**Rail base for a plug-in surge protection module**

**Who and why**
- Panel builders protect signal lines where they enter a cabinet. They need a narrow terminal base that takes our plug-in module and stays wired when the module is changed.

**What it must do**
- Carry four lines, each with a screw terminal for the field and one for the equipment.
- Pass the signal without a module. With one, the current runs through the module.
- Never open a line during a live, tool-free module change.
- Earth the module through the rail, with no earth wire.

**Ratings**
- 180 V DC, 5 A a line, at most 45 K rise
- Lightning current 10/350 µs: 2.5 kA a line, 10 kA in all
- At least 1.5 mm clearance and creepage between lines and to earth
- -40 to +80 °C, IP20, flame-retardant housing

**Terminals**
- 0.08 to 4 mm² solid, 2.5 mm² flexible; gauge A3 (2.8 x 2.4 mm)
- 0.4 Nm, screwdriver 0.5 x 3 mm
- A wire pushed at a closed terminal must not slip in behind the clamp.

**Must fit**
- Rail EN 60715 TH35-7.5, 1 mm thick, neighbours at 12 mm pitch
- Removal with a screwdriver, at most 20 N
- At most 100 mm long and 40 mm in front of the rail
- Module (fixed):
  - body 45 mm long at its catches, which are 22.5 mm above its seat, and 44.5 mm long at the seat; 7 mm wide over the last 3 mm at each end
  - two 0.5 mm boards, outer faces 9.4 mm apart, pads inward
  - contact tongues 9.5 and 16.5 mm either side of the middle, reaching 7.9 mm below the seat
  - central earth pin 1.8 x 1.2 mm
  - key 1 x 3.3 mm, 2.6 mm off centre, so that it fits one way only
- The module should lift slightly when its catches are freed.

**Business**
- 200,000 a year
- Factory cost at most €2.80

---

**Eight terminals in 12 mm**

The width is the hard limit. The module takes 45 mm of the length, so at most 27.5 mm remains at each end for four terminals.

I first choose the clamp. A screw that presses straight on the wire is simplest, but its turning tip cuts fine strands. I take a rising cage instead: the screw's tip stands on a fixed current bar, and the cage climbs the thread and squeezes the wire against the bar's underside. At 0.4 Nm, an M2.5 screw gives about 0.4 / (0.2 x 0.0025) = 800 N. I design for 1 kN. That force closes through screw, bar, wire and cage, so none of it passes through the plastic.

With its well, such a clamp is about 14 mm high. One clamp per level would need four levels, or 57 mm, against the 40 mm allowed. Two abreast need two levels. Across the width I then have two 4.6 mm cages, 0.1 mm play on each side of each, and three 0.8 mm walls: 9.2 + 0.4 + 2.4 = 12.0 mm. It fits with nothing to spare. The lower pair sits 38 mm from the middle and the upper pair 27 mm, in a stepped tower at each end. The base becomes 90 mm long and stands 36 mm in front of the rail.

The third wall decides the housing. Two half shells cannot carry it: whichever half owned the middle wall would shut its own terminals in. So a carrier holds the middle wall and is open on both faces, and a 0.8 mm cover closes each face. Every terminal is laid in from the side.

**A line that never opens**

A permanent link between the two ends of a line would be cheapest, but current would then bypass the module. The link has to part when the module arrives, and only after the module has taken over.

Each current bar ends in a phosphor bronze contact spring, 0.25 mm thick. Two hairpin fingers press outward on a copper bridge on the cover, which joins the two ends of the line. A module board slides in between fingers and bridge and lifts the fingers by its own 0.5 mm. Without more, a tilted module could lift one end before the other had touched. So a third finger, between the hairpins, meets the board's pad about 2.8 mm earlier. Over the outer contacts, 33 mm apart, that allows a tilt of about 4.9°.

I estimate 0.8 N a hairpin on the bridge and 1.5 N on a board; both need testing. The two hairpins together are 2 x 1.95 x 0.25 = 0.98 mm². A 2.5 kA impulse carries about 1,560 J/Ω, which warms that bronze section by roughly 57 K.

The lower terminals feed the inner contacts and the upper ones the outer contacts. The lower bars therefore pass under the upper ones, along the rail side. The bars are brass, 2.6 x 0.8 mm. Under the bay, the lower bar is cut back to 1.5 mm wide, which leaves 1.7 mm to the long bridge of the neighbouring line.

**Earth through the rail**

The earth path carries the whole 10 kA and has to stay tight for years. Pressing the rail against plastic would lose force as nylon creeps at 80 °C, so one lip of the rail is pinched metal to metal, between a jaw and a claw of the earth foot. A sprung arm leans on the other lip. A fork on the same part grips the module's earth pin by its edges.

A single 1.2 mm blank would have prongs 0.85 mm wide, narrower than they are thick, which is poor for punching. I stack three 0.4 mm leaves of beryllium copper instead, and each brings its own contact spots. The prongs total 2.0 mm², so 10 kA (25 kJ/Ω) warms them by roughly 120 K. The stack stands in a slot in the middle wall, with 0.6 mm of plastic on either side.

**Holding the rail and the module**

At one end a fixed hook reaches 1.8 mm into the rail recess. At the other I consider a moulded spring arm, but it would have to keep its preload at 80 °C. A sliding latch with a steel coil spring keeps it. The 0.4 mm wire, 2.6 mm mean diameter and six active coils give 2.4 N/mm: 3.8 N at rest and 8.9 N when drawn back by 2.1 mm.

The module drops between ribs on the towers, and its catches click into grooves. Its key passes an off-centre slot in the floor and bends a stainless leaf, which lifts the module when the catches are freed.

**Tools for 200,000 a year**

At this volume the carrier, covers and latch are injection moulded in flame-retardant PA6. The carrier's mould opens across the width. One slide forms the screw wells, bay and contact slots from the front, and another forms the earth slot from behind. Most walls have 0.6° of draft, and the towers are cored.

The cost aim rules out machined clamp bodies: eight a base is 1.6 million a year. The cages are folded from 0.8 mm steel strip in a progressive die, and the screws are cold headed with rolled threads. One contact spring serves all eight places. The lower bars are handed by their notch alone, so one die makes both with its notching punch moved across. Bridges and earth leaves are flat blanks. Beryllium copper is used only in the earth foot.

The latch's coil spring is wound with closed ends, and the two markers are cut from adhesive film.

**Putting it together**

1. Weld a contact spring to each bar and silver plate the pair; slip on the cage and drive in the screw.
2. Slide the release spring into the carrier from the side, then push the three earth leaves through it from behind until their barbed tangs hold.
3. Press a short and a long bridge on each cover's pins.
4. Lay in four terminals and press on the left cover. Its blade passes through the earth leaves and locks them.
5. Turn over, fit the latch with its spring already squeezed in its seat, then the other four terminals and the right cover.
6. Heat-stake four studs on each side and stick on the markers.

**Check against the brief**

The model that follows does not yet have the changes I ask for below to the covers, for the pitch and for the wire funnels, and to the cages, for strength. All three hold up its release.

- **Pitch 12 mm:** missed with a module in; 12.0 mm nominal, which leaves no moulding tolerance. The contacts push each cover outward with up to 15 N when a module is in. I estimate a bow of 0.08 mm a cover, and 0.16 mm after creep at 80 °C, where no neighbour supports it. To be tested hot; this is the price of 0.8 mm covers. Standing free, the base then measures 12.0 + 2 x 0.16 = 12.3 mm, which is over its pitch. The covers must be moulded in a glass-fibre reinforced V0 grade and set back outside by the bow that remains and the tolerance; both and the stiffer snap hooks have to be worked out.
- **Length and height:** met, 90 mm (91.1 mm with the latch drawn) and 36 mm, of 100 and 40 mm allowed.
- **Rail:** met for 1 mm lips. The standard allows a width of 35 + 0.3 = 35.3 mm, which a 35.2 mm recess would keep out, so the recess is 35.4 mm wide. The narrowest rail, 34.7 mm, can shift by 0.7 mm in it; hook and latch then still hold 1.8 - 0.7 = 1.1 mm of lip, and the earth claw bears 0.4 mm in from the edge. The base ends 2 mm short of the mounting plate. The hook's slot is 1.25 mm, so rails with 1.5 mm lips do not fit.
- **Removal force:** 8.9 N from the spring and, by estimate, about 12 N with friction, of 20 N allowed. The earth pinch then drags on the lip with about 2 x 0.2 x 30 = 12 N; both to be tested.
- **Terminals:** met for size. The open clamp passes 2.9 x 2.9 mm, enough for gauge A3 (2.8 x 2.4 mm), and closes to 0.1 mm, under the 0.32 mm of the thinnest wire. A guard on the cage shuts the entry below it. Kept to the 2.2 mm flat of the cage's floor, it would leave slits of up to 0.45 mm, and a 0.32 mm wire could slip in. It is therefore 2.8 mm wide, in a groove of the middle wall that leaves it 0.15 mm, and two notches part it from the cage's rounded corners. With the cage's 0.1 mm play all on one side, the wider slit is 0.45 - 0.3 + 0.1 = 0.25 mm, too narrow for that wire. But the fourth side of the wire funnel, on the cover, ends 0.1 mm above the open cage's floor, and the funnel's lower wall lies 0.27 mm below that floor where the guard's groove begins. A gap of 0.1 + 0.27 = 0.37 mm thus leads past the guard along the cover: that target is missed for the thinnest wire. The cover's side of the funnel must reach 0.2 mm further toward the rail, which leaves 0.17 mm. The guard passes the cover with 0.13 mm to spare, more than the cage's own play, so it runs free. The 3.2 mm wells and 0.6 mm screw slots take the screwdriver. Strength at 0.4 Nm is missed by calculation: 800 N on a solid wire bends the cage's floor with 800 x 3 / 8 = 300 Nmm, or about 700 MPa, and DC01 yields at 280 MPa at most. The cage needs a stronger steel or a thicker floor, to be worked out and then tested.
- **Clearance and creepage:** met by drawing, 1.7 mm against 1.5 mm at the tightest places, between neighbouring contact springs and from the lower bar to the long bridge. An insulation test follows.
- **Current through the module, lines never open:** met by geometry: 0.5 mm of play over 17 mm of bay lets the module tilt by about 2°, less than the 4.9° allowed. The leading finger is the weak spot: I estimate 0.65 N new and 0.3 N after tolerance and creep. To be tested with worn parts.
- **5 A and 45 K:** to be tested; I estimate 0.8 W in all.
- **Surge:** hairpins and fork suffice by calculation; from 80 °C the fork, the hotter, reaches about 200 °C, and its tin melts at 232 °C. The leading finger's share of the current, through 0.9 x 0.25 mm, has yet to be calculated; the contact spots are to be tested. The full 10 kA on one line is outside the rating.
- **Earth without a wire:** met, provided the rail is earthed. I estimate a pinch of 25 to 30 N, to be measured.
- **Module fit and lift:** the fixed interface is met, with 0.4 mm of play in length at the catches, 0.5 mm in width at the ends and 0.3 mm below the tongues. To lift, the leaf must beat about 2 x 0.2 x 30 = 12 N of friction at the line contacts, and that of the earth fork's grip on its pin; the leaf's force is to be calculated, and the lift tested with the module.
- **IP20, temperature and flame:** metal is recessed and the plastic is a V0 grade; type tests follow.
- **Cost:** not costed, so the €2.80 stays open until parts, tools and assembly are priced before release. Folded cages, shared dies and the single contact spring serve it.

design.py (build123d, millimetres) builds the pieces and their assembly, and ends with product, the parts list, where each made piece names the folder of its shop programs. Its other words: bodies: what moves as one, the first standing still; joins: how the copies of a body hold; joints: a tree, each at 0 in the pose drawn; stops: copies that meet at the end of a range; couples: gears, screws, belts and cables; springs: their two ends; order: each copy with the way it comes from, and how far; show: about six seconds of the product at work; stands: false if it is held, hung or bolted down; mounted: what a wall, door or bench holds; limbs: a latch, tab or flap that bends as part of its piece; yearly: how many are made in a year; spec: the ratings, loads, sizes and flows of such a product; tools: tool points with their payload.

FILE: design.py
"""Rail-mounted four-pole base for a plug-in surge protection module."""
from math import atan2, degrees

from build123d import *


def mirrored(half):
    return [*half, *[(-x, y) for x, y in reversed(half)]]


# The housing's own frame: X along it from its middle, Y forward from the rail's lips, Z across.
LENGTH, WIDTH, WALL, DRAFT, PLAY = 90, 12, 0.8, 0.6, 0.1
END, SIDE = LENGTH / 2, WIDTH / 2 - WALL  # the seam between carrier and covers lies at SIDE
FLOOR, STEP, TOP = 12, 20.5, 36
CEILING = FLOOR - WALL
BAY, RISER = 22.7, 34
STEP_ARC = [(END, 17), (41, 19.4), (RISER, STEP)]
SLOPE = [(RISER - 0.3, 33.2), (30, TOP)]
RIB_EDGE = [(BAY, 34), (20.6, 32), (20.4, 17), (19.8, FLOOR)]
COVER_EDGE = [(21.6, 24), (20.8, 17), RIB_EDGE[-1]]
RIB_GAP, CORNER_R = 8, 0.5
SEAT_Y, SEAT_H, SEAT_DEEP = 34.5, 1, 0.6  # grooves for the module's catches; full width
SEAM_W, SEAM_DEEP = 0.5, 0.3
HEEL, BACK, BACK_END = 20.7, -5.5, -3
HORN = [(-HEEL, BACK), (-19.6, BACK), (-18.9, -4.6), (-19.8, -1.5), (-19.8, 0), (-HEEL, 0)]
MARKER_L, MARKER_W, MARKER_T = 11.8, 4.5, 0.1

# Bay floor: two rows of slots for the module's boards, a window in which the earth fork's tips spread, a cross slot for the key
ROW, SLOT_W, SLOT_L, GUIDE_L = 4.2, 1, 6, 10.8
INNER, OUTER = 9.5, 16.5
GUIDE_RIBS, GUIDE_PITCH, FIELD_X, FIELD_DEEP = 6, 1.4, 6, 0.1
EARTH_L, EARTH_W, KEY_X, KEY_L, KEY_W = 5.8, 1.4, -2.6, 1.2, 3.5

# The module, which is sold apart: its boards' tongues slide on the slots' outer walls down to Y = 4.1, pads inward;
# its flat earth pin, EARTH_PIN along X by 1.2, enters between the fork's tips and is gripped by its edges; its key is 1 x 3.3
BOARD_T, EARTH_PIN = 0.5, 1.8

SCREW_Z, WELL_D, FUNNEL_D, LIP = 2.8, 3.2, 4.4, 1.2  # the wells pass a 0.5 x 3 screwdriver

# Rising clamps for IEC 60947-1 gauges A3 and B3; heights count from the open cage's floor
THREAD, PITCH, SHANK, HEAD_D, HEAD_H = 2.5, 0.45, 6.8, 4, 1.5
DRIVE_W, DRIVE_DEEP, HEAD_R, NECK_R, TIP = 0.6, 0.7, 0.4, 0.15, 0.3
CAGE_W, CAGE_L, CAGE_T, CAGE_R, LAP_GAP, WINDOW_H = 4.6, 4, 0.8, 0.4, 0.3, 3.8
WINDOW_W, CAGE_TOP, CAGE_SIDE = CAGE_W - 2 * CAGE_T, WINDOW_H + 2 * CAGE_T + LAP_GAP, (CAGE_W - CAGE_T) / 2
CAGE_PATH = [(WINDOW_W / 2 - PLAY / 2, WINDOW_H + CAGE_T / 2), (-CAGE_SIDE, WINDOW_H + CAGE_T / 2), (-CAGE_SIDE, -CAGE_T / 2),
             (CAGE_SIDE, -CAGE_T / 2), (CAGE_SIDE, CAGE_TOP - CAGE_T / 2), (-CAGE_W / 2, CAGE_TOP - CAGE_T / 2)]
GUARD_W, GUARD_NECK, GUARD_H, GUARD_X = WINDOW_W - 2 * PLAY, WINDOW_W - 2 * CAGE_R, 3.2, CAGE_L / 2 + CAGE_R + CAGE_T + PLAY
GUARD_PATH = [(0, -CAGE_T / 2), (GUARD_X - CAGE_T / 2, -CAGE_T / 2), (GUARD_X - CAGE_T / 2, -GUARD_H)]
BAR_T, BAR_R, BAR_W, OPENING, LIFT = 0.8, 1, 2.6, 2.9, 2.8
HEAD_Y = OPENING + BAR_T + SHANK
LIP_Y = HEAD_Y + HEAD_H + 2 * PLAY
LOW, HIGH = (38, 6.7), (27, TOP - LIP - LIP_Y)
POCKET, POCKET_Y, COLLAR, MOUTH = CAGE_L + 3 * PLAY, -CAGE_T - PLAY / 2, 1, 4.4
GUARD_ROOM, ENTRIES = GUARD_X + 2 * PLAY - CAGE_L / 2, [(LOW, END), (HIGH, RISER)]

# Middle lines of the current bars and springs, and the bridges
WEB, SPINE, CELL_CHAMFER = WALL / 2, 1.4, 0.6
TONGUE, SHELF, UNDER = OPENING + BAR_T / 2, 3.1, 1.3
LOWER_KNEE, UPPER_KNEE, JOGGLE, DROP = 20.4, 19.6, 11.6, 23.9  # the slants between them run at 45 degrees
LOWER_PATH = [(LOW[0] + CAGE_L / 2, LOW[1] + TONGUE), (LOWER_KNEE + LOW[1] + TONGUE - UNDER, LOW[1] + TONGUE),
              (LOWER_KNEE, UNDER), (JOGGLE + SHELF - UNDER, UNDER), (JOGGLE, SHELF), (INNER - 2.5, SHELF)]
UPPER_PATH = [(HIGH[0] + CAGE_L / 2, HIGH[1] + TONGUE), (DROP, HIGH[1] + TONGUE),
              (DROP, SHELF + DROP - UPPER_KNEE), (UPPER_KNEE, SHELF), (OUTER - 1.5, SHELF)]
TAIL_X, TAIL_Z = 19.6, 3  # under the bay the lower bar is cut back: 1.7 from the long bridge, 3 along the seam to the rail
BAR_Z = SCREW_Z + BAR_W / 2
SERRATIONS, SERRATION_L, SERRATION_W, SERRATION_DEEP = (0.9, 2.6), 1.4, 0.4, 0.2
# Two hairpin fingers press on the bridge; a leading finger between them meets the module's pad 2.8 mm before they lift
LEAF_T, LEAF_R, LEAF_W, LEADER_W, SLIT, SLIT_END, LEAF_HEEL = 0.25, 0.6, 5.3, 0.9, 0.25, 2.4, 3.1
LEAF_FOOT, LEAF_BACK, LEAF_TOP, CONTACT_Y = SHELF + (BAR_T + LEAF_T) / 2, SPINE + LEAF_T / 2, CEILING - PLAY - LEAF_T / 2, 4.75
LEAF_PATH = [(LEAF_HEEL, LEAF_FOOT), (LEAF_BACK, LEAF_FOOT), (LEAF_BACK, LEAF_TOP), (3.4, LEAF_TOP), (4.6, CONTACT_Y), (4.45, 4.3)]
LEADER_PATH = [(LEAF_HEEL, LEAF_FOOT), (1, LEAF_FOOT), (4.7, 9.5), (3.5, 10.85)]
PRELOAD = 6  # degrees that a hairpin is left open: 0.6 mm and 0.8 N on the bridge, 1.5 N on a board
FINGER_W, LEAF_ROOT, LEAF_SWING = (LEAF_W - LEADER_W) / 2 - SLIT, 2.4, degrees(BOARD_T / (LEAF_TOP - CONTACT_Y))
FINGERS = [(LEAF_PATH, FINGER_W, k * (LEAF_W - FINGER_W) / 2) for k in (-1, 1)] + [(LEADER_PATH, LEADER_W, 0)]
# The bridges are pressed on pins of the cover; the long one passes below the boards' reach, behind a rib
BRIDGE_T, BRIDGE_H, BRIDGE_R, LONG_Y, RIB, RIB_Y, FENCE_H = 0.5, 1.5, 0.3, 1.6, 0.6, 1.2, 1.6
FENCE_X, FENCE_Y, SHORT_Y = (INNER + OUTER) / 2, LONG_Y + BRIDGE_H + PLAY + RIB / 2, LONG_Y + BRIDGE_H + 2 * PLAY + RIB
PAD_OUT, PAD_Y, SHORT_X, SHORT_TOP, SLIDE_Y = OUTER + SLOT_L / 2 - PLAY, SHELF - BAR_T / 2, 12, 7.3, 8.3
FENCE_HALF = [(FENCE_X - 0.9, FENCE_Y), (FENCE_X, FENCE_Y + 0.9), (FENCE_X, SHORT_TOP)]
SHORT_HALF = [(SHORT_X, SHORT_Y), (SHORT_X, SHORT_TOP)]
LONG_HALF = [(12.9, LONG_Y), (14, PAD_Y), (18.8, PAD_Y), (18.8, SHORT_TOP), (14.2, SHORT_TOP), (14.2, 5), (12.3, LONG_Y + BRIDGE_H)]
FENCE_ROOM = [(12.4, WALL), (14.2, PAD_Y - PLAY), (14.2, SHORT_TOP + PLAY), (12.4, SHORT_TOP + PLAY), (12.4, SHORT_Y)]
PIN_D, PIN_H, TIGHT = 0.9, 1, 0.08
SHORT_PINS, LONG_PINS = [(e * 2.5, 4.9) for e in (-1, 1)], [(e * OUTER, 3.55) for e in (-1, 1)]
SILL, RELEASE_T, RELEASE_R, RELEASE_W, RELEASE_SLOT = 6.2, 0.3, 1.2, 4.4, 1.5
RELEASE_PATH = [(-5.1, SILL + RELEASE_T / 2), (5, SILL + RELEASE_T / 2), (5, 9.3), (-4.5, CEILING - RELEASE_T / 2)]

# DIN foot for a top-hat rail EN 60715 TH35-7.5, whose lips are 1 thick: fixed hook and sprung latch
RAIL, RAIL_SLOT, REACH, FOOT_W, LEAD = 35.4 / 2, 1.25, 1.8, 7, 0.3
HOOK = [(-HEEL - WEB, WEB), (-HEEL - WEB, -4.6), (-RAIL, -4.6), (REACH - RAIL, -2.9), (REACH - RAIL, -RAIL_SLOT - LEAD),
        (REACH - RAIL - LEAD, -RAIL_SLOT), (-RAIL, -RAIL_SLOT), (-RAIL, WEB)]
# Earth foot: a jaw and a claw pinch one lip between them with 30 N, and an arm leans on the other
EARTH_T, EARTH_R, EARTH_SEAT, HUB_Y, BELLY, ARM_END, CLAW_END, FORK, SPREAD = 0.4, 0.3, 5.4, 2.7, 0.15, 15.7, -19.2, 1.9, 0.2
TANG_X, TANG_W, BITE, LOCK_L = 3.9, 1.8, 0.05, 1.5  # a barbed tang holds the leaves until the left cover's blade locks them
PRONG = [(FORK, HUB_Y), (1.7, 9), (1.7, 11.8), (1.15, 11.8), (EARTH_PIN / 2 - SPREAD, 10.6), (0.85, 9.8), (0.85, HUB_Y)]
TANG = [(TANG_X + x, y) for x, y in mirrored([(TANG_W / 2 - PLAY, 3.4), (TANG_W / 2 + BITE, 3.9), (TANG_W / 2 - 2 * PLAY, EARTH_SEAT)])]
ARM = [(14, BELLY), (15, -0.85), (ARM_END, 0), (ARM_END, 0.9), (2.2, 1.25), (2.2, 1.9), (TANG[0][0], 1.9)]
CLAW = [(-2.6, HUB_Y), (-2.6, 5.1), (-4.6, 5.1), (CLAW_END, 3), (CLAW_END, -2.6), (-16.8, -2.6), (-15.8, -1.7),
        (-16.55, -0.95), (-17.1, -1.4), (-17.8, -1.4), (-17.8, 1.7), (-4.6, HUB_Y)]
JAW = [(-4.6, 2), (-15.4, 1), (-15.4, BELLY), (-14.6, -0.65), (-13.8, BELLY)]
EARTH_OUTLINE = [*ARM, *TANG, (TANG[-1][0], HUB_Y), *mirrored(PRONG), *CLAW, *JAW]

# The latch runs on its wings, between the carrier and full-length ledges of the covers
LATCH_T, WING_T, LATCH_END, STROKE, RAMP, EYE_X, EYE_L, EYE_W = 2.4, 1.2, 44, 2.1, 1.9, 40.5, 2.4, 4.2
COIL_D, COIL_WIRE, COIL_FITTED, COIL_FREE, COILS = 3, 0.4, 6.4, 8, 6
LAND, STEM_X, CRADLE_X, CRADLE_WALL = 0.4, 21, 24, 1.2
LATCH_Y, CHANNEL_Y = -RAIL_SLOT - PLAY, PLAY - RAIL_SLOT
WING_Y, COIL_X = LATCH_Y - WING_T, CRADLE_X + CRADLE_WALL
COIL_Y, COIL_TOP, COIL_END = WING_Y + COIL_D / 2, WING_Y + COIL_D + 2 * PLAY, COIL_X + COIL_FITTED
CHANNEL = [(RAIL - 1, CHANNEL_Y), (RAIL - 1, BACK - 1), (END + 1, BACK - 1), (END + 1, 5.2),
           (38.5, 0.5), (38.5, CHANNEL_Y), (COIL_END, CHANNEL_Y), (COIL_END, COIL_TOP), (CRADLE_X, COIL_TOP), (CRADLE_X, CHANNEL_Y)]
SHOULDER = [(RAIL, WEB), (RAIL, CHANNEL_Y + LEAD), (RAIL + LEAD, CHANNEL_Y), (HEEL + WEB, CHANNEL_Y), (HEEL + WEB, WEB)]
LEDGE, LEDGE_W = [(STEM_X, WING_Y), (STEM_X, -3.9), (LATCH_END - 1, -3.15), (LATCH_END - 1, WING_Y)], SIDE - FOOT_W / 2 - 2 * PLAY

STAY_X, STAY_Y = 22.4, -0.1  # a stud by the latch and a peg by the hook hold each cover against the contacts' thrust
# Studs of the carrier in countersinks of the covers: the last one locates, the others are heat-staked flush
STUDS, STUD_D, STUD_HEAD, SINK = [(-33, -0.3), (-5.3, 5.2), (5.3, 5.2), (STAY_X, STAY_Y), (33, -0.1)], 1.3, 2, 0.3
STUD_HOLE = STUD_HEAD - 2 * SINK
SHORT_HOLES, LONG_HOLES = [(PIN_D, SHORT_PINS), (STUD_D + 3 * PLAY, STUDS[1:3])], [(PIN_D, LONG_PINS)]
# The covers' ribbed pegs and keys, their snap hooks that catch behind the middle wall, and the carrier's coring
PEGS = [(e * x, y) for e in (1, -1) for x, y in [(21.4, 8.8), (31.5, 28.5), (31.5, 31.8), (42.5, 12.4), (42.5, 15.8)]] + [(-STAY_X, STAY_Y)]
PEG_D, PEG_L, PEG_RIBS, PEG_RIB_D, CRUSH = 1.8, 2.8, 3, 0.8, 0.1
TIE_X, TIE_Y, TIE_L, TIE_W = 23.8, 30.5, 6, 0.7
SNAP_X, SNAP_Y, SNAP_W, SNAP_T, BARB, SNAP_L = 27.4, {-1: 13.5, 1: 17.5}, 2.6, 0.7, 0.35, SIDE + WEB + PLAY
SNAP_TIP = SNAP_L + 4 * BARB
TOWER_CORE = [(25.3, 8), (28.6, 11.3), (33.1, 11.3), (33.1, 20.9), (31.3, 20.9), (31.3, 18.5), (28.2, 18.5), (28.2, 20.9), (25.3, 20.9)]
FOOT_CORES = [[(23.9, 1.5), (33.4, 1.5), (33.4, 8.7), (29.7, 8.7), (23.9, 2.9)],
              [(34.4, -0.1), (37.7, -0.1), (37.7, 0.9), (39.2, 1.9), (39.2, 5), (34.4, 5)],
              [(-21.8, -4.3), (-21.8, -1.8), (-24.1, -1.8), (-24.1, 3.1), (-29.7, 8.7), (-33, 8.7), (-33, 1.4), (-32.2, 0.6), (-32.2, -3.4)],
              [(-33.8, -3.2), (-33.8, 5), (-39.2, 5), (-39.2, 2.6), (-42.3, 2.6), (-42.3, 5), (-44.1, 5), (-44.1, -2.2)]]
BAY_CORE, CELL_CORE = [(5.6, WALL), (5.6, 3.2), (4, 3.6), (4, 5.5)], (8.7, 4.4, WALL, 1.8)

FRONT = Plane((0, 0, 0), x_dir=(1, 0, 0), z_dir=(0, 1, 0))


def shape(*outlines, r=0):
    with BuildSketch() as sketch:
        for outline in outlines:
            Polygon(*outline, align=None)
        if r:
            fillet(sketch.vertices(), r)
    return sketch.sketch


def rect(x, length, y0, y1):
    return [(x - length / 2, y0), (x + length / 2, y0), (x + length / 2, y1), (x - length / 2, y1)]


def band(path, t, r):
    """The edge view of a strip, bent along its middle line with inside radius r."""
    with BuildSketch() as sketch:
        with BuildLine():
            FilletPolyline(*path, radius=r + t / 2)
        trace(line_width=t)
    return sketch.sketch


def drafted(sketch, wide, narrow, plane=Plane.XY):
    """Prisms that have the sketch's size at one height and narrow toward the other."""
    solids = []
    for face in sketch.faces():
        with BuildPart() as prism:
            extrude(plane.offset(wide) * face, narrow - wide, dir=plane.z_dir)
            walls = prism.faces().filter_by(lambda f: abs(f.normal_at().dot(plane.z_dir)) < 0.5)
            draft(walls, plane.offset(wide), DRAFT if narrow > wide else -DRAFT)
        solids += prism.solids()
    return Part(solids)


def side_view(bay_edge):
    with BuildSketch() as sketch:
        with BuildLine():
            Polyline((0, 0), (HEEL, 0), (HEEL, BACK), (END, BACK_END), STEP_ARC[0])
            ThreePointArc(*STEP_ARC)
            Polyline(STEP_ARC[-1], *SLOPE, (BAY, TOP), *bay_edge, (0, FLOOR))
            mirror(about=Plane.YZ)
        make_face()
        fillet([v for v in sketch.vertices() if (round(abs(v.X), 1), round(v.Y)) in ((BAY, TOP), STEP_ARC[0], (END, BACK_END))], CORNER_R)
    return sketch.sketch


def carrier_body():
    half = drafted(side_view(RIB_EDGE), 0, SIDE)
    return half + mirror(half, Plane.XY)


def front_openings():
    """What is sunk into the carrier from the front."""
    recess = drafted(shape(rect((BAY + FIELD_X) / 2, BAY - FIELD_X, -RIB_GAP / 2, RIB_GAP / 2)), SEAT_Y, FLOOR - FIELD_DEEP, FRONT)
    with BuildPart() as cuts:
        for x, y in (LOW, HIGH):  # screw wells, narrower than the heads
            with Locations(*[FRONT.offset(y + LIP_Y) * Pos(x, z) for z in (SCREW_Z, -SCREW_Z)]):
                Cylinder(WELL_D / 2, LIP)
                with Locations((0, 0, LIP)):
                    Cone(WELL_D / 2, FUNNEL_D - WELL_D / 2, FUNNEL_D - WELL_D)
        with BuildSketch():  # grooves between the poles
            with BuildLine():
                arc = ThreePointArc(*[(x + PLAY, y - SEAM_DEEP) for x, y in STEP_ARC])
                Polyline(arc @ 1, (RISER + PLAY, STEP + 1), (END + PLAY, STEP + 1), arc @ 0)
            make_face()
            Polygon(*rect(BAY, 2 * (SLOPE[1][0] - BAY - WEB), TOP - SEAM_DEEP, TOP + 1), align=None)
        extrude(amount=SEAM_W / 2, both=True)
        with BuildSketch(FRONT.offset(FLOOR)):
            with Locations(*[(x, z) for x in (INNER, OUTER) for z in (ROW, -ROW)]):
                Rectangle(SLOT_L - 2 * PLAY, SLOT_W)
        extrude(amount=WALL + PLAY, both=True)
        add(recess)
        mirror(about=Plane.YZ)
        with BuildSketch(FRONT.offset(FLOOR)):
            with GridLocations(0, 2 * ROW, 1, 2):
                Rectangle(GUIDE_L - 2 * PLAY, SLOT_W)
            with GridLocations(GUIDE_PITCH, 2 * ROW - SLOT_W, GUIDE_RIBS + 1, 2):  # notches leave ribs that guide the boards
                Rectangle(GUIDE_PITCH / 2, 3 * PLAY)
            Rectangle(EARTH_L, EARTH_W)
            with Locations((KEY_X, 0)):
                Rectangle(KEY_L, KEY_W)
        extrude(amount=WALL + PLAY, both=True)
    return cuts.part


def earth_slot():
    """Open to the rear, through the hook; the wall beside the fork and the slot's roof make the tang's pocket."""
    left, right, rear = CLAW_END - 3 * PLAY, ARM_END + 2 * PLAY, HOOK[1][1]
    rooms = [(left, right, HUB_Y + 2 * PLAY), (left, 0, EARTH_SEAT), (-FORK - 2 * PLAY, FORK + 2 * PLAY, SILL + PLAY)]
    outline = shape(*[rect((a + b) / 2, b - a, rear, y) for a, b, y in rooms], rect(TANG_X, TANG_W, rear, EARTH_SEAT))
    blade = drafted(shape(rect((left + right) / 2, right - left, -EARTH_W / 2 - PLAY, EARTH_W / 2 + PLAY)), rear, SILL + 1, FRONT)
    return blade & extrude(outline, SIDE, both=True)


def pole_pockets():
    """The rooms of the two clamps, bars and contact springs at one end of one face."""
    deep, shallow, guards = [], [], []
    for x, y in (LOW, HIGH):  # a collar between cage and head takes the screwdriver's thrust
        deep += [rect(x, POCKET, y + POCKET_Y, y + HEAD_Y - PLAY - COLLAR), rect(x, POCKET, y + HEAD_Y - PLAY, y + LIP_Y)]
        shallow += [rect(x, THREAD + 2 * PLAY, y + HEAD_Y - 2 * COLLAR, y + HEAD_Y + WALL)]
        guards += [rect(x + (CAGE_L + GUARD_ROOM) / 2, GUARD_ROOM, y - GUARD_H - PLAY, y + OPENING)]
    y = SHELF - BAR_T / 2 - PLAY
    cell = rect(OUTER, SLOT_L, y, CEILING)
    shallow += [rect(INNER, SLOT_L, y, CEILING), [(cell[0][0], y + CELL_CHAMFER), (cell[0][0] + CELL_CHAMFER, y), *cell[1:]],
                rect(HIGH[0] - POCKET / 2, 2, HIGH[1] + POCKET_Y, HIGH[1] + OPENING)]
    grooves = shape(*shallow) + [band(path, BAR_T + 2 * PLAY, BAR_R - PLAY) for path in (LOWER_PATH, UPPER_PATH)]
    rooms = [drafted(shape(*deep) + shape(TOWER_CORE, r=0.5), SIDE, WEB), drafted(grooves, SIDE, SPINE),
             drafted(shape(*guards), SIDE, SCREW_Z - GUARD_W / 2 - 1.5 * PLAY),
             drafted(Pos(TIE_X, TIE_Y) * Rectangle(TIE_W + 2 * PLAY, TIE_L + 2 * PLAY), SIDE, SIDE - WALL - PLAY)]
    with BuildPart() as pockets:
        add(rooms)
        for (x, y), face in ENTRIES:  # wire funnels
            for at, high, z in ((x + POCKET / 2 - PLAY, OPENING, SPINE), (face + PLAY, MOUTH, WEB + PLAY)):
                with BuildSketch(Plane.YZ.offset(at)):
                    with Locations((y + OPENING / 2, z)):
                        Trapezoid(high + PLAY, SIDE + PLAY - z, 90 - DRAFT, rotation=180, align=(Align.CENTER, Align.MAX))
            loft(ruled=True)
    return pockets.part


def staked_stud():
    with BuildPart() as stud:
        with BuildSketch(Plane.XZ):
            Polygon((0, 0), (STUD_D / 2, 0), (STUD_D / 2, WALL - (STUD_HEAD - STUD_D) / 2), (STUD_HEAD / 2, WALL), (0, WALL), align=None)
        revolve(axis=Axis.Z)
    return stud.part


def pin(d, length):
    with BuildPart() as post:
        Cylinder(d / 2, length, align=(Align.CENTER, Align.CENTER, Align.MAX))
        chamfer(post.edges().sort_by(Axis.Z)[0], d / 5)
    return post.part


def ribbed_peg():
    """The body is clear of its hole, so that the ribs have room to crush and the cover to swell."""
    body, rib = pin(PEG_D - 2 * PLAY, PEG_L), pin(PEG_RIB_D, PEG_L - PEG_RIB_D / 2)
    with BuildPart() as peg:
        add(body)
        with PolarLocations((PEG_D + CRUSH - PEG_RIB_D) / 2, PEG_RIBS, start_angle=90):
            add(rib)
    return peg.part


def make_carrier(stud=None):
    stud = stud or staked_stud()
    body, pockets, cuts = carrier_body(), pole_pockets(), [front_openings(), earth_slot()]
    foot = [drafted(shape(HOOK), 0, FOOT_W / 2), drafted(shape(SHOULDER) + mirror(shape(SHOULDER), Plane.YZ), 0, SIDE)]
    seats = [rect(x, 2 * SEAT_DEEP, SEAT_Y - SEAT_H / 2, SEAT_Y + SEAT_H / 2) for x in (BAY, -BAY)]
    notches = shape(rect(0, 2 * INNER, SHORT_Y - PLAY, SHORT_TOP + PLAY), rect(0, 2 * OUTER + SLOT_L, SLIDE_Y - PLAY, FLOOR + PLAY))
    rooms = [pockets, mirror(pockets, Plane.YZ),
             drafted(shape(*FOOT_CORES, r=0.5), SIDE, WEB),
             drafted(shape(mirrored(BAY_CORE), *[rect(e * CELL_CORE[0], *CELL_CORE[1:]) for e in (1, -1)], r=0.4), SIDE, SPINE),
             drafted(shape(CHANNEL, rect(0, GUIDE_L, SILL - PLAY / 2, CEILING), *seats), SIDE, 0),
             drafted(notches, SIDE, SIDE - BRIDGE_T), drafted(shape(mirrored(FENCE_ROOM)), SIDE, SIDE - FENCE_H - PLAY),
             drafted(shape(rect(0, 2 * OUTER, WALL, LONG_Y)), SIDE, TAIL_Z)]
    with BuildPart() as carrier:
        add(body)
        split(bisect_by=Plane.XY)
        add(foot)
        for room in rooms:
            add(room, mode=Mode.SUBTRACT)
        with BuildSketch(Plane.XY.offset(SIDE)):
            with Locations(*PEGS):
                Circle(PEG_D / 2)
            with Locations((0, RIB_Y)):
                Rectangle(LOCK_L + 2 * PLAY, RIB + PLAY)
            with Locations(*[(x, y) for x in (SNAP_X, -SNAP_X) for y in SNAP_Y.values()]):
                Rectangle(SNAP_W + 4 * PLAY, 2 * SNAP_T, align=(Align.CENTER, Align.MAX))
        extrude(amount=-SIDE, mode=Mode.SUBTRACT)
        with Locations(*[(x, y, SIDE) for x, y in STUDS[:-1]]):
            add(stud)
        with Locations(*[(x, y, SIDE - WALL / 2) for x, y in STUDS[1:3]]):  # these two pass through the short bridge and clamp it
            Cylinder(STUD_D / 2, WALL)
        with Locations((*STUDS[-1], SIDE + WALL / 2)):
            Cylinder(STUD_D / 2, WALL)
        mirror(about=Plane.XY)
        add(cuts, mode=Mode.SUBTRACT)
    return carrier.part


def cover(side):
    """The cover of one side, its inner face on Z = 0 and looking down."""
    outline, peg, bridge_pin = side_view(COVER_EDGE) + shape(HORN), ribbed_peg(), pin(PIN_D + TIGHT, PIN_H)
    keepers = (band(LOWER_PATH, TIE_W, BAR_R) + band(UPPER_PATH, TIE_W, BAR_R)) & shape(rect(HIGH[0], 2 * (RISER - HIGH[0]), 0, STEP))
    ribs = [(keepers + mirror(keepers, Plane.YZ), SIDE - BAR_Z - PLAY),  # in the grooves, they keep the bars in place
            (Pos(0, RIB_Y) * Rectangle(2 * (TAIL_X - 2 * PLAY), RIB), SIDE - TAIL_Z - PLAY),
            (band(mirrored(FENCE_HALF[::-1]), RIB, BRIDGE_R), FENCE_H),  # between the bridges
            (shape(rect(0, 2 * PAD_OUT, SLIDE_Y, FLOOR)), BRIDGE_T)]  # the outer wall of the floor's slots
    with BuildPart() as plate:
        extrude(outline, WALL)
        chamfer(plate.faces().sort_by(Axis.Z)[-1].edges(), 2 * PLAY)
        with Locations(*[(x, y, WALL) for x, y in STUDS]):
            CounterSinkHole(STUD_HOLE / 2, STUD_HEAD / 2, counter_sink_angle=90)
        with Locations(*PEGS):
            add(peg)
        for (x, y), face in ENTRIES:  # the fourth side of each wire funnel
            rise = SIDE - SCREW_Z - WINDOW_W / 2
            with BuildSketch(FRONT.offset(y + OPENING / 2)):
                Polygon((x + POCKET / 2 + PLAY, rise), (x + POCKET / 2 + PLAY, 0), (face - 0.5, 0), align=None)
                mirror(about=Plane.YZ)
            extrude(amount=OPENING / 2 - PLAY, both=True)
        for rib, high in ribs:
            extrude(rib, high, dir=(0, 0, -1))
        with Locations(*SHORT_PINS, *LONG_PINS):
            add(bridge_pin)
        with BuildSketch():  # keys that brace the upper clamps' walls against the screwdriver's torque
            with Locations((TIE_X, TIE_Y), (-TIE_X, TIE_Y)):
                Rectangle(TIE_W, TIE_L)
        extrude(amount=-WALL)
        with BuildSketch():  # the ledge behind the latch
            Polygon(*LEDGE, align=None)
        extrude(amount=-LEDGE_W)
        with BuildSketch(Plane.YZ.offset(SNAP_X), Plane.YZ.offset(-SNAP_X)):
            with Locations((SNAP_Y[side], 0)):
                Polygon((0, 0), (-SNAP_T - PLAY, 0), (PLAY - SNAP_T, -SNAP_TIP), (0, -SNAP_TIP),
                        (BARB, -SNAP_L - 0.6), (BARB, -SNAP_L), (0, -SNAP_L), align=None)
        extrude(amount=SNAP_W / 2, both=True)
        if side < 0:  # the pointed blade through the earth foot
            with Locations((0, RIB_Y)):
                Box(LOCK_L, RIB, SIDE + SPINE + 2 * PLAY, align=(Align.CENTER, Align.CENTER, Align.MAX))
            chamfer(plate.edges(Select.LAST).group_by(Axis.Z)[0], 2 * PLAY)
    return plate.part


def make_right_cover():
    return cover(1)


def make_left_cover():
    return mirror(cover(-1), Plane.XY)


def strip(path, t, r, width):
    edge = band(path, t, r)
    with BuildPart() as bent:
        extrude(edge, width / 2, both=True)
    return bent.part


def bar(path):
    bent, (x, y) = strip(path, BAR_T, BAR_R, BAR_W), path[0]
    with BuildPart() as serrated:
        add(bent)
        with Locations(*[(x - at, y - BAR_T / 2) for at in SERRATIONS]):
            Box(SERRATION_W, 2 * SERRATION_DEEP, SERRATION_L, mode=Mode.SUBTRACT)
    return serrated.part


def make_lower_bar():
    whole = bar(LOWER_PATH)
    with BuildPart() as notched:
        add(whole)
        with Locations((0, 0, TAIL_Z - SCREW_Z)):
            Box(TAIL_X, FLOOR, BAR_W, align=Align.MIN, mode=Mode.SUBTRACT)
    return notched.part


def make_mirrored_lower_bar():
    return mirror(make_lower_bar(), Plane.XY)


def make_upper_bar():
    return bar(UPPER_PATH)


def make_clamp_cage():
    """Folded from strip; the guard shuts the entry below the raised floor"""
    loop, guard = strip(CAGE_PATH, CAGE_T, CAGE_R, CAGE_L), strip(GUARD_PATH, CAGE_T, CAGE_R, GUARD_W)
    with BuildPart() as cage:
        add(guard, rotation=(0, -90, 0))
        with Locations((GUARD_W / 2, 0), (-GUARD_W / 2, 0)):  # notches part the guard from the loop's rounded corners
            Box(GUARD_W - GUARD_NECK, 4 * CAGE_T, CAGE_L + 2 * CAGE_R, mode=Mode.SUBTRACT)
        add(loop)
        with BuildSketch(FRONT.offset(OPENING)):  # M2.5 through both layers, which spring apart under load and lock the screw
            Circle(THREAD / 2)
        extrude(amount=SHANK, mode=Mode.SUBTRACT)
    return cage.part


def make_clamp_screw():
    with BuildPart() as screw:
        with BuildSketch(Plane.XZ) as half:
            Polygon((0, -SHANK), (THREAD / 2 - TIP, -SHANK), (THREAD / 2, TIP - SHANK), (THREAD / 2, 0),
                    (HEAD_D / 2, 0), (HEAD_D / 2, HEAD_H), (0, HEAD_H), align=None)
            fillet(half.vertices().sort_by_distance((HEAD_D / 2, HEAD_H))[0], HEAD_R)
            fillet(half.vertices().sort_by_distance((THREAD / 2, 0))[0], NECK_R)
        revolve(axis=Axis.Z)
        with Locations((0, 0, HEAD_H)):
            Box(2 * HEAD_D, DRIVE_W, 2 * DRIVE_DEEP, mode=Mode.SUBTRACT)
    return screw.part


def make_contact_spring():
    fingers = [Pos(0, 0, z) * strip(path, LEAF_T, LEAF_R, wide) for path, wide, z in FINGERS]
    with BuildPart() as leaf:
        with BuildSketch(FRONT.offset(LEAF_FOOT)):
            Polygon(*rect((LEAF_HEEL + SLIT_END) / 2, LEAF_HEEL - SLIT_END, -LEAF_W / 2, LEAF_W / 2), align=None)
            with Locations((SLIT_END, 0)), GridLocations(0, LEADER_W + SLIT, 1, 2):
                Circle(SLIT / 2, mode=Mode.SUBTRACT)
        extrude(amount=LEAF_T / 2, both=True)
        add(fingers)
    return leaf.part


def make_release_spring():
    bent = strip(RELEASE_PATH, RELEASE_T, RELEASE_R, RELEASE_W)
    with BuildPart() as leaf:
        add(bent)
        with BuildSketch(FRONT):  # the earth fork stands in these slots and anchors the leaf
            SlotCenterToCenter(2 * FORK, RELEASE_SLOT)
        extrude(amount=FLOOR, mode=Mode.SUBTRACT)
    return leaf.part


def bridge(half, holes):
    """Joins the two contact springs of a pole while no module is in."""
    outline = shape(mirrored(half), r=BRIDGE_R)
    with BuildPart() as link:
        extrude(outline, BRIDGE_T / 2, both=True)
        for d, places in holes:
            with Locations(*places):
                Hole(d / 2)
    return link.part


def make_short_bridge():
    return bridge(SHORT_HALF, SHORT_HOLES)


def make_long_bridge():
    return bridge(LONG_HALF, LONG_HOLES)


def make_earth_foot():
    """One of three stacked leaves, each with contact spots of its own; drawn free, as it stands off the rail."""
    outline = shape(EARTH_OUTLINE, r=EARTH_R)
    with BuildPart() as foot:
        extrude(outline, EARTH_T / 2, both=True)
        with BuildSketch():
            with Locations((0, RIB_Y)):
                SlotCenterToCenter(LOCK_L, RIB + 2 * PLAY)
        extrude(amount=EARTH_T, both=True, mode=Mode.SUBTRACT)
    return foot.part


def make_rail_latch():
    tip, back = RAIL - REACH, LATCH_Y - LATCH_T
    with BuildPart() as latch:
        with BuildSketch():
            Polygon((tip, LATCH_Y), (tip, LATCH_Y - LAND), (tip + RAMP, back), (LATCH_END, back), (LATCH_END, LATCH_Y), align=None)
        extrude(amount=FOOT_W / 2, both=True)
        with Locations((STEM_X, WING_Y)):
            Box(LATCH_END - STEM_X, WING_T, 2 * (SIDE - PLAY), align=(Align.MIN, Align.MIN, Align.CENTER))
        with BuildSketch(FRONT.offset(WING_Y)):  # the spring's cradle, whose ends are the stops
            with Locations((CRADLE_X, 0)):
                Rectangle(COIL_END - STROKE - CRADLE_X, COIL_D + 2 * (PLAY + CRADLE_WALL), align=(Align.MIN, Align.CENTER))
        extrude(amount=COIL_D - 2 * PLAY)
        with Locations((COIL_X, WING_Y)):  # the seat keeps the spring squeezed while the latch is put in
            Box(COIL_FITTED, COIL_D, COIL_D + 2 * PLAY, align=(Align.MIN, Align.MIN, Align.CENTER), mode=Mode.SUBTRACT)
        with Locations((EYE_X, back)):
            Box(EYE_L, 4 * LATCH_T, EYE_W, mode=Mode.SUBTRACT)
    return latch.part


def make_latch_spring():
    with BuildPart() as coil:
        with BuildSketch():
            Circle(COIL_D / 2)
            Circle(COIL_D / 2 - COIL_WIRE, mode=Mode.SUBTRACT)
        extrude(amount=COIL_FITTED)
    return coil.part


def make_marker():
    with BuildPart() as marker:
        with BuildSketch():
            RectangleRounded(MARKER_W, MARKER_L, CORNER_R)
        extrude(amount=MARKER_T)
    return marker.part


# The eight terminals, lower ones first: end, side, the clamp's place, the contact's place
CORNERS = [(e, k) for k in (-1, 1) for e in (-1, 1)]
TERMINALS = [(e, k, e * x, y, e * slot) for (x, y), slot in ((LOW, INNER), (HIGH, OUTER)) for e, k in CORNERS]
DRIVE_ANGLES = [-35, -25, -35, -35, -35, -80, -35, 0]

if __name__ == "__main__":
    up = Plane((0, 0, END), x_dir=(0, 0, 1), z_dir=(1, 0, 0)).location
    turned = {1: Rot(), -1: Rot(0, 180, 0)}
    a, b = map(Vector, SLOPE)
    on_slope = Pos((a + b) / 2) * Rot(0, 0, degrees(atan2(a.Y - b.Y, a.X - b.X))) * FRONT.location
    lower, upper, leaf, cage, screw = make_lower_bar(), make_upper_bar(), make_contact_spring(), make_clamp_cage(), make_clamp_screw()
    mirrored_lower = make_mirrored_lower_bar()
    short, long, earth, marker = make_short_bridge(), make_long_bridge(), make_earth_foot(), make_marker()
    assembly = Compound(children=[
        up * make_carrier(),  # Carrier-1
        up * Pos(0, 0, -SIDE) * make_left_cover(),  # Left cover-1
        up * Pos(0, 0, SIDE) * make_right_cover(),  # Right cover-1
        *[up * Pos(0, 0, k * SCREW_Z) * turned[e] * lower for e, k in CORNERS if e == k],  # Lower bar
        *[up * Pos(0, 0, k * SCREW_Z) * turned[e] * mirrored_lower for e, k in CORNERS if e != k],  # Mirrored lower bar
        *[up * Pos(0, 0, k * SCREW_Z) * turned[e] * upper for e, k in CORNERS],  # Upper bar
        *[up * Pos(slot, 0, 0) * Rot(0, -90 * k, 0) * leaf for e, k, x, y, slot in TERMINALS],  # Contact spring
        *[up * Pos(x, y, k * SCREW_Z) * Rot(0, 90 * e, 0) * cage for e, k, x, y, slot in TERMINALS],  # Clamp cage
        *[up * Pos(x, y + HEAD_Y, k * SCREW_Z) * Rot(-90, 0, turn) * screw
          for (e, k, x, y, slot), turn in zip(TERMINALS, DRIVE_ANGLES)],  # Clamp screw
        *[up * Pos(0, 0, k * (SIDE - BRIDGE_T / 2)) * short for k in (-1, 1)],  # Short bridge
        *[up * Pos(0, 0, k * (SIDE - BRIDGE_T / 2)) * long for k in (-1, 1)],  # Long bridge
        *[up * Pos(0, 0, k * EARTH_T) * earth for k in (-1, 0, 1)],  # Earth foot
        up * make_release_spring(),  # Release spring-1
        up * make_rail_latch(),  # Rail latch-1
        up * Pos(COIL_X, COIL_Y, 0) * Rot(0, 90, 0) * make_latch_spring(),  # Latch spring-1
        *[up * turned[e] * on_slope * marker for e in (-1, 1)],  # Marker
    ])

NUMBERS = range(1, len(TERMINALS) + 1)
BARS = dict(zip(NUMBERS, ["Lower bar-1", "Mirrored lower bar-1", "Mirrored lower bar-2", "Lower bar-2", *[f"Upper bar-{n}" for n in (1, 2, 3, 4)]]))
# A board lifts each hairpin off the bridge; the whole finger bends, not only its front leg
LIMBS = [{"name": f"finger {n}{letter}", "of": f"Contact spring-{n}", "at": [k * LEAF_ROOT, -LEAF_TOP, END + slot], "axis": [0, 0, k], "range": [0, LEAF_SWING],
          "box": [[LEAF_ROOT, LEAF_FOOT + LEAF_T, z - (wide + SLIT) / 2], [SIDE, CEILING, z + (wide + SLIT) / 2]]}
         for n, (e, k, x, y, slot) in zip(NUMBERS, TERMINALS) for letter, (_, wide, z) in zip("ab", FINGERS)]
TURNS = LIFT / PITCH * 360
YELLOW, PA = "#f2b21c plastic", "PA6 V0"


def made(name, material, finish, **more):
    return {name: {"folder": name.lower().replace(" ", "_"), "material": material, "finish": finish, **more}}


def put(copies, way, travel=12):
    return {"put": copies, "from": way, "travel": travel}


def fill_face(side, number, lid):
    """The steps that build the four terminals of one face, lay them in and shut it with its cover."""
    steps = []
    for n, (e, k, *_) in zip(NUMBERS, TERMINALS):
        if k == side:
            steps += [{"group": f"terminal {n}", "steps": [{"put": [BARS[n]]}, put([f"Contact spring-{n}"], [0, -1, 0]),
                                                           put([f"Clamp cage-{n}"], [0, 0, e]), put([f"Clamp screw-{n}"], [0, -1, 0])]},
                      put([f"@terminal {n}"], [side, 0, 0])]
    bridges = put([f"Short bridge-{number}", f"Long bridge-{number}"], [-side, 0, 0])
    return [*steps, {"group": f"cover {number}", "steps": [{"put": [lid]}, bridges]}, put([f"@cover {number}"], [side, 0, 0])]


product = {
    "name": "Surge protector base",
    "yearly": 200000,
    "pieces": {
        **made("Carrier", PA, YELLOW, set=True),
        **made("Left cover", PA, YELLOW),
        **made("Right cover", PA, YELLOW),
        **made("Lower bar", "brass C260", "silver"),
        **made("Mirrored lower bar", "brass C260", "silver"),
        **made("Upper bar", "brass C260", "silver"),
        **made("Contact spring", "phosphor bronze", "silver", flexible=True),
        **made("Clamp cage", "steel DC01", "zinc steel", threads=[
            {"male": False, "d": THREAD, "pitch": PITCH, "from": [0, CAGE_TOP, 0], "to": [0, WINDOW_H, 0]}]),
        **made("Clamp screw", "bolt steel 23MnB4", "zinc steel", threads=[
            {"male": True, "d": THREAD, "pitch": PITCH, "from": [0, 0, -SHANK], "to": [0, 0, -1.5 * PITCH]}]),
        **made("Short bridge", "copper ETP", "silver"),
        **made("Long bridge", "copper ETP", "silver"),
        **made("Earth foot", "beryllium copper", "tin"),  # mill-hardened strip
        **made("Release spring", "stainless spring steel 301", "stainless steel", flexible=True),  # only a module's key bends it
        **made("Rail latch", PA, YELLOW),
        **made("Latch spring", "spring steel", "blackened steel"),
        **made("Marker", "PET", "white plastic"),
    },
    "bodies": {"housing": ["Carrier-1"], "latch": ["Rail latch-1"],
               **{f"screw {n}": [f"Clamp screw-{n}"] for n in NUMBERS}, **{f"cage {n}": [f"Clamp cage-{n}"] for n in NUMBERS}},
    "joins": [*[[f"{side} cover-1", "Carrier-1", how] for side in ("Left", "Right") for how in ("press", "snap")],
              *[["Carrier-1", f"{side} cover-1", "stake"] for side in ("Left", "Right")],  # once both covers are on
              *[[f"Contact spring-{n}", BARS[n], "weld"] for n in NUMBERS],  # laser spots on the lap
              *[[f"{kind} bridge-{n}", f"{side} cover-1", "press"] for kind in ("Short", "Long") for n, side in ((1, "Left"), (2, "Right"))],
              ["Marker-1", "Carrier-1", "glue"], ["Marker-2", "Carrier-1", "glue"]],  # self-adhesive
    "joints": [{"name": "latch", "type": "slide", "on": "housing", "moves": "latch", "at": [0, -WING_Y, END + COIL_X],
                "axis": [0, 0, 1], "range": [0, STROKE]},
               *[{"name": f"screw {n}", "type": "hinge", "on": "housing", "moves": f"screw {n}", "at": [k * SCREW_Z, -y - HEAD_Y, END + x],
                  "axis": [0, 1, 0], "range": [0, TURNS]} for n, (e, k, x, y, slot) in zip(NUMBERS, TERMINALS)],  # each also floats 0.2 between bar and lip
               *[{"name": f"cage {n}", "type": "slide", "on": "housing", "moves": f"cage {n}", "at": [k * SCREW_Z, -y, END + x],
                  "axis": [0, -1, 0], "range": [0, LIFT]} for n, (e, k, x, y, slot) in zip(NUMBERS, TERMINALS)]],
    "couples": [{"follows": f"cage {n}", "drive": f"screw {n}", "ratio": PITCH / 360, "between": [f"Clamp cage-{n}", f"Clamp screw-{n}"]}
                for n in NUMBERS],
    "stops": [*[{"joint": "latch", "at": at, "between": ["Rail latch-1", "Carrier-1"]} for at in (0, STROKE)],
              *[{"joint": f"cage {n}", "at": at, "between": [f"Clamp cage-{n}", other]}
                for n in NUMBERS for at, other in ((0, "Carrier-1"), (LIFT, BARS[n]))]],
    "limbs": LIMBS,
    "springs": [{"copy": "Latch spring-1", "from": ["latch", [0, -COIL_Y, END + COIL_X]], "to": ["housing", [0, -COIL_Y, END + COIL_END]]}],
    "order": [{"put": ["Carrier-1"]}, put(["Release spring-1"], [-1, 0, 0]), *[put([f"Earth foot-{n}"], [0, 1, 0], 20) for n in (1, 2, 3)],
              *fill_face(-1, 1, "Left cover-1"),
              {"group": "sprung latch", "steps": [{"put": ["Rail latch-1"]}, put(["Latch spring-1"], [0, -1, 0])]},
              put(["@sprung latch"], [1, 0, 0]), *fill_face(1, 2, "Right cover-1"),
              put(["Marker-1", "Marker-2"], [0, -1, 0])],
    "show": [{"move": {"latch": STROKE}, "seconds": 0.7}, {"move": {"latch": 0}, "seconds": 0.3},
             {"move": {f"screw {n}": TURNS for n in NUMBERS}, "seconds": 3.5},
             *[{"move": {limb["name"]: to for limb in LIMBS}, "seconds": 0.8} for to in (LEAF_SWING, 0)]],
    "stands": False,
    "mounted": ["Carrier-1"],
    "spec": {"size": [WIDTH, TOP - BACK, LENGTH], "mates": [["Carrier-1", "DIN foot"]],
             "swap": {"pull": [0, -1, 0], "grip": "Carrier-1", "release": "latch", "live": False, "tools": True},  # it swings off about the hook
             "volts": 180, "amps": 5, "ka": 10, "watts_lost": 0.8, "ip": 20,  # DC signal lines; ka is the whole 10/350 impulse, 2.5 kA a line
             "grams": 31,
             "work": [{"drive": "screw 1", "by": "hand", "out": "cage 1", "travel": LIFT}],
             "loads": [{"joint": f"screw {n}", "newton_metres": 0.4} for n in (1, 5)]},
}
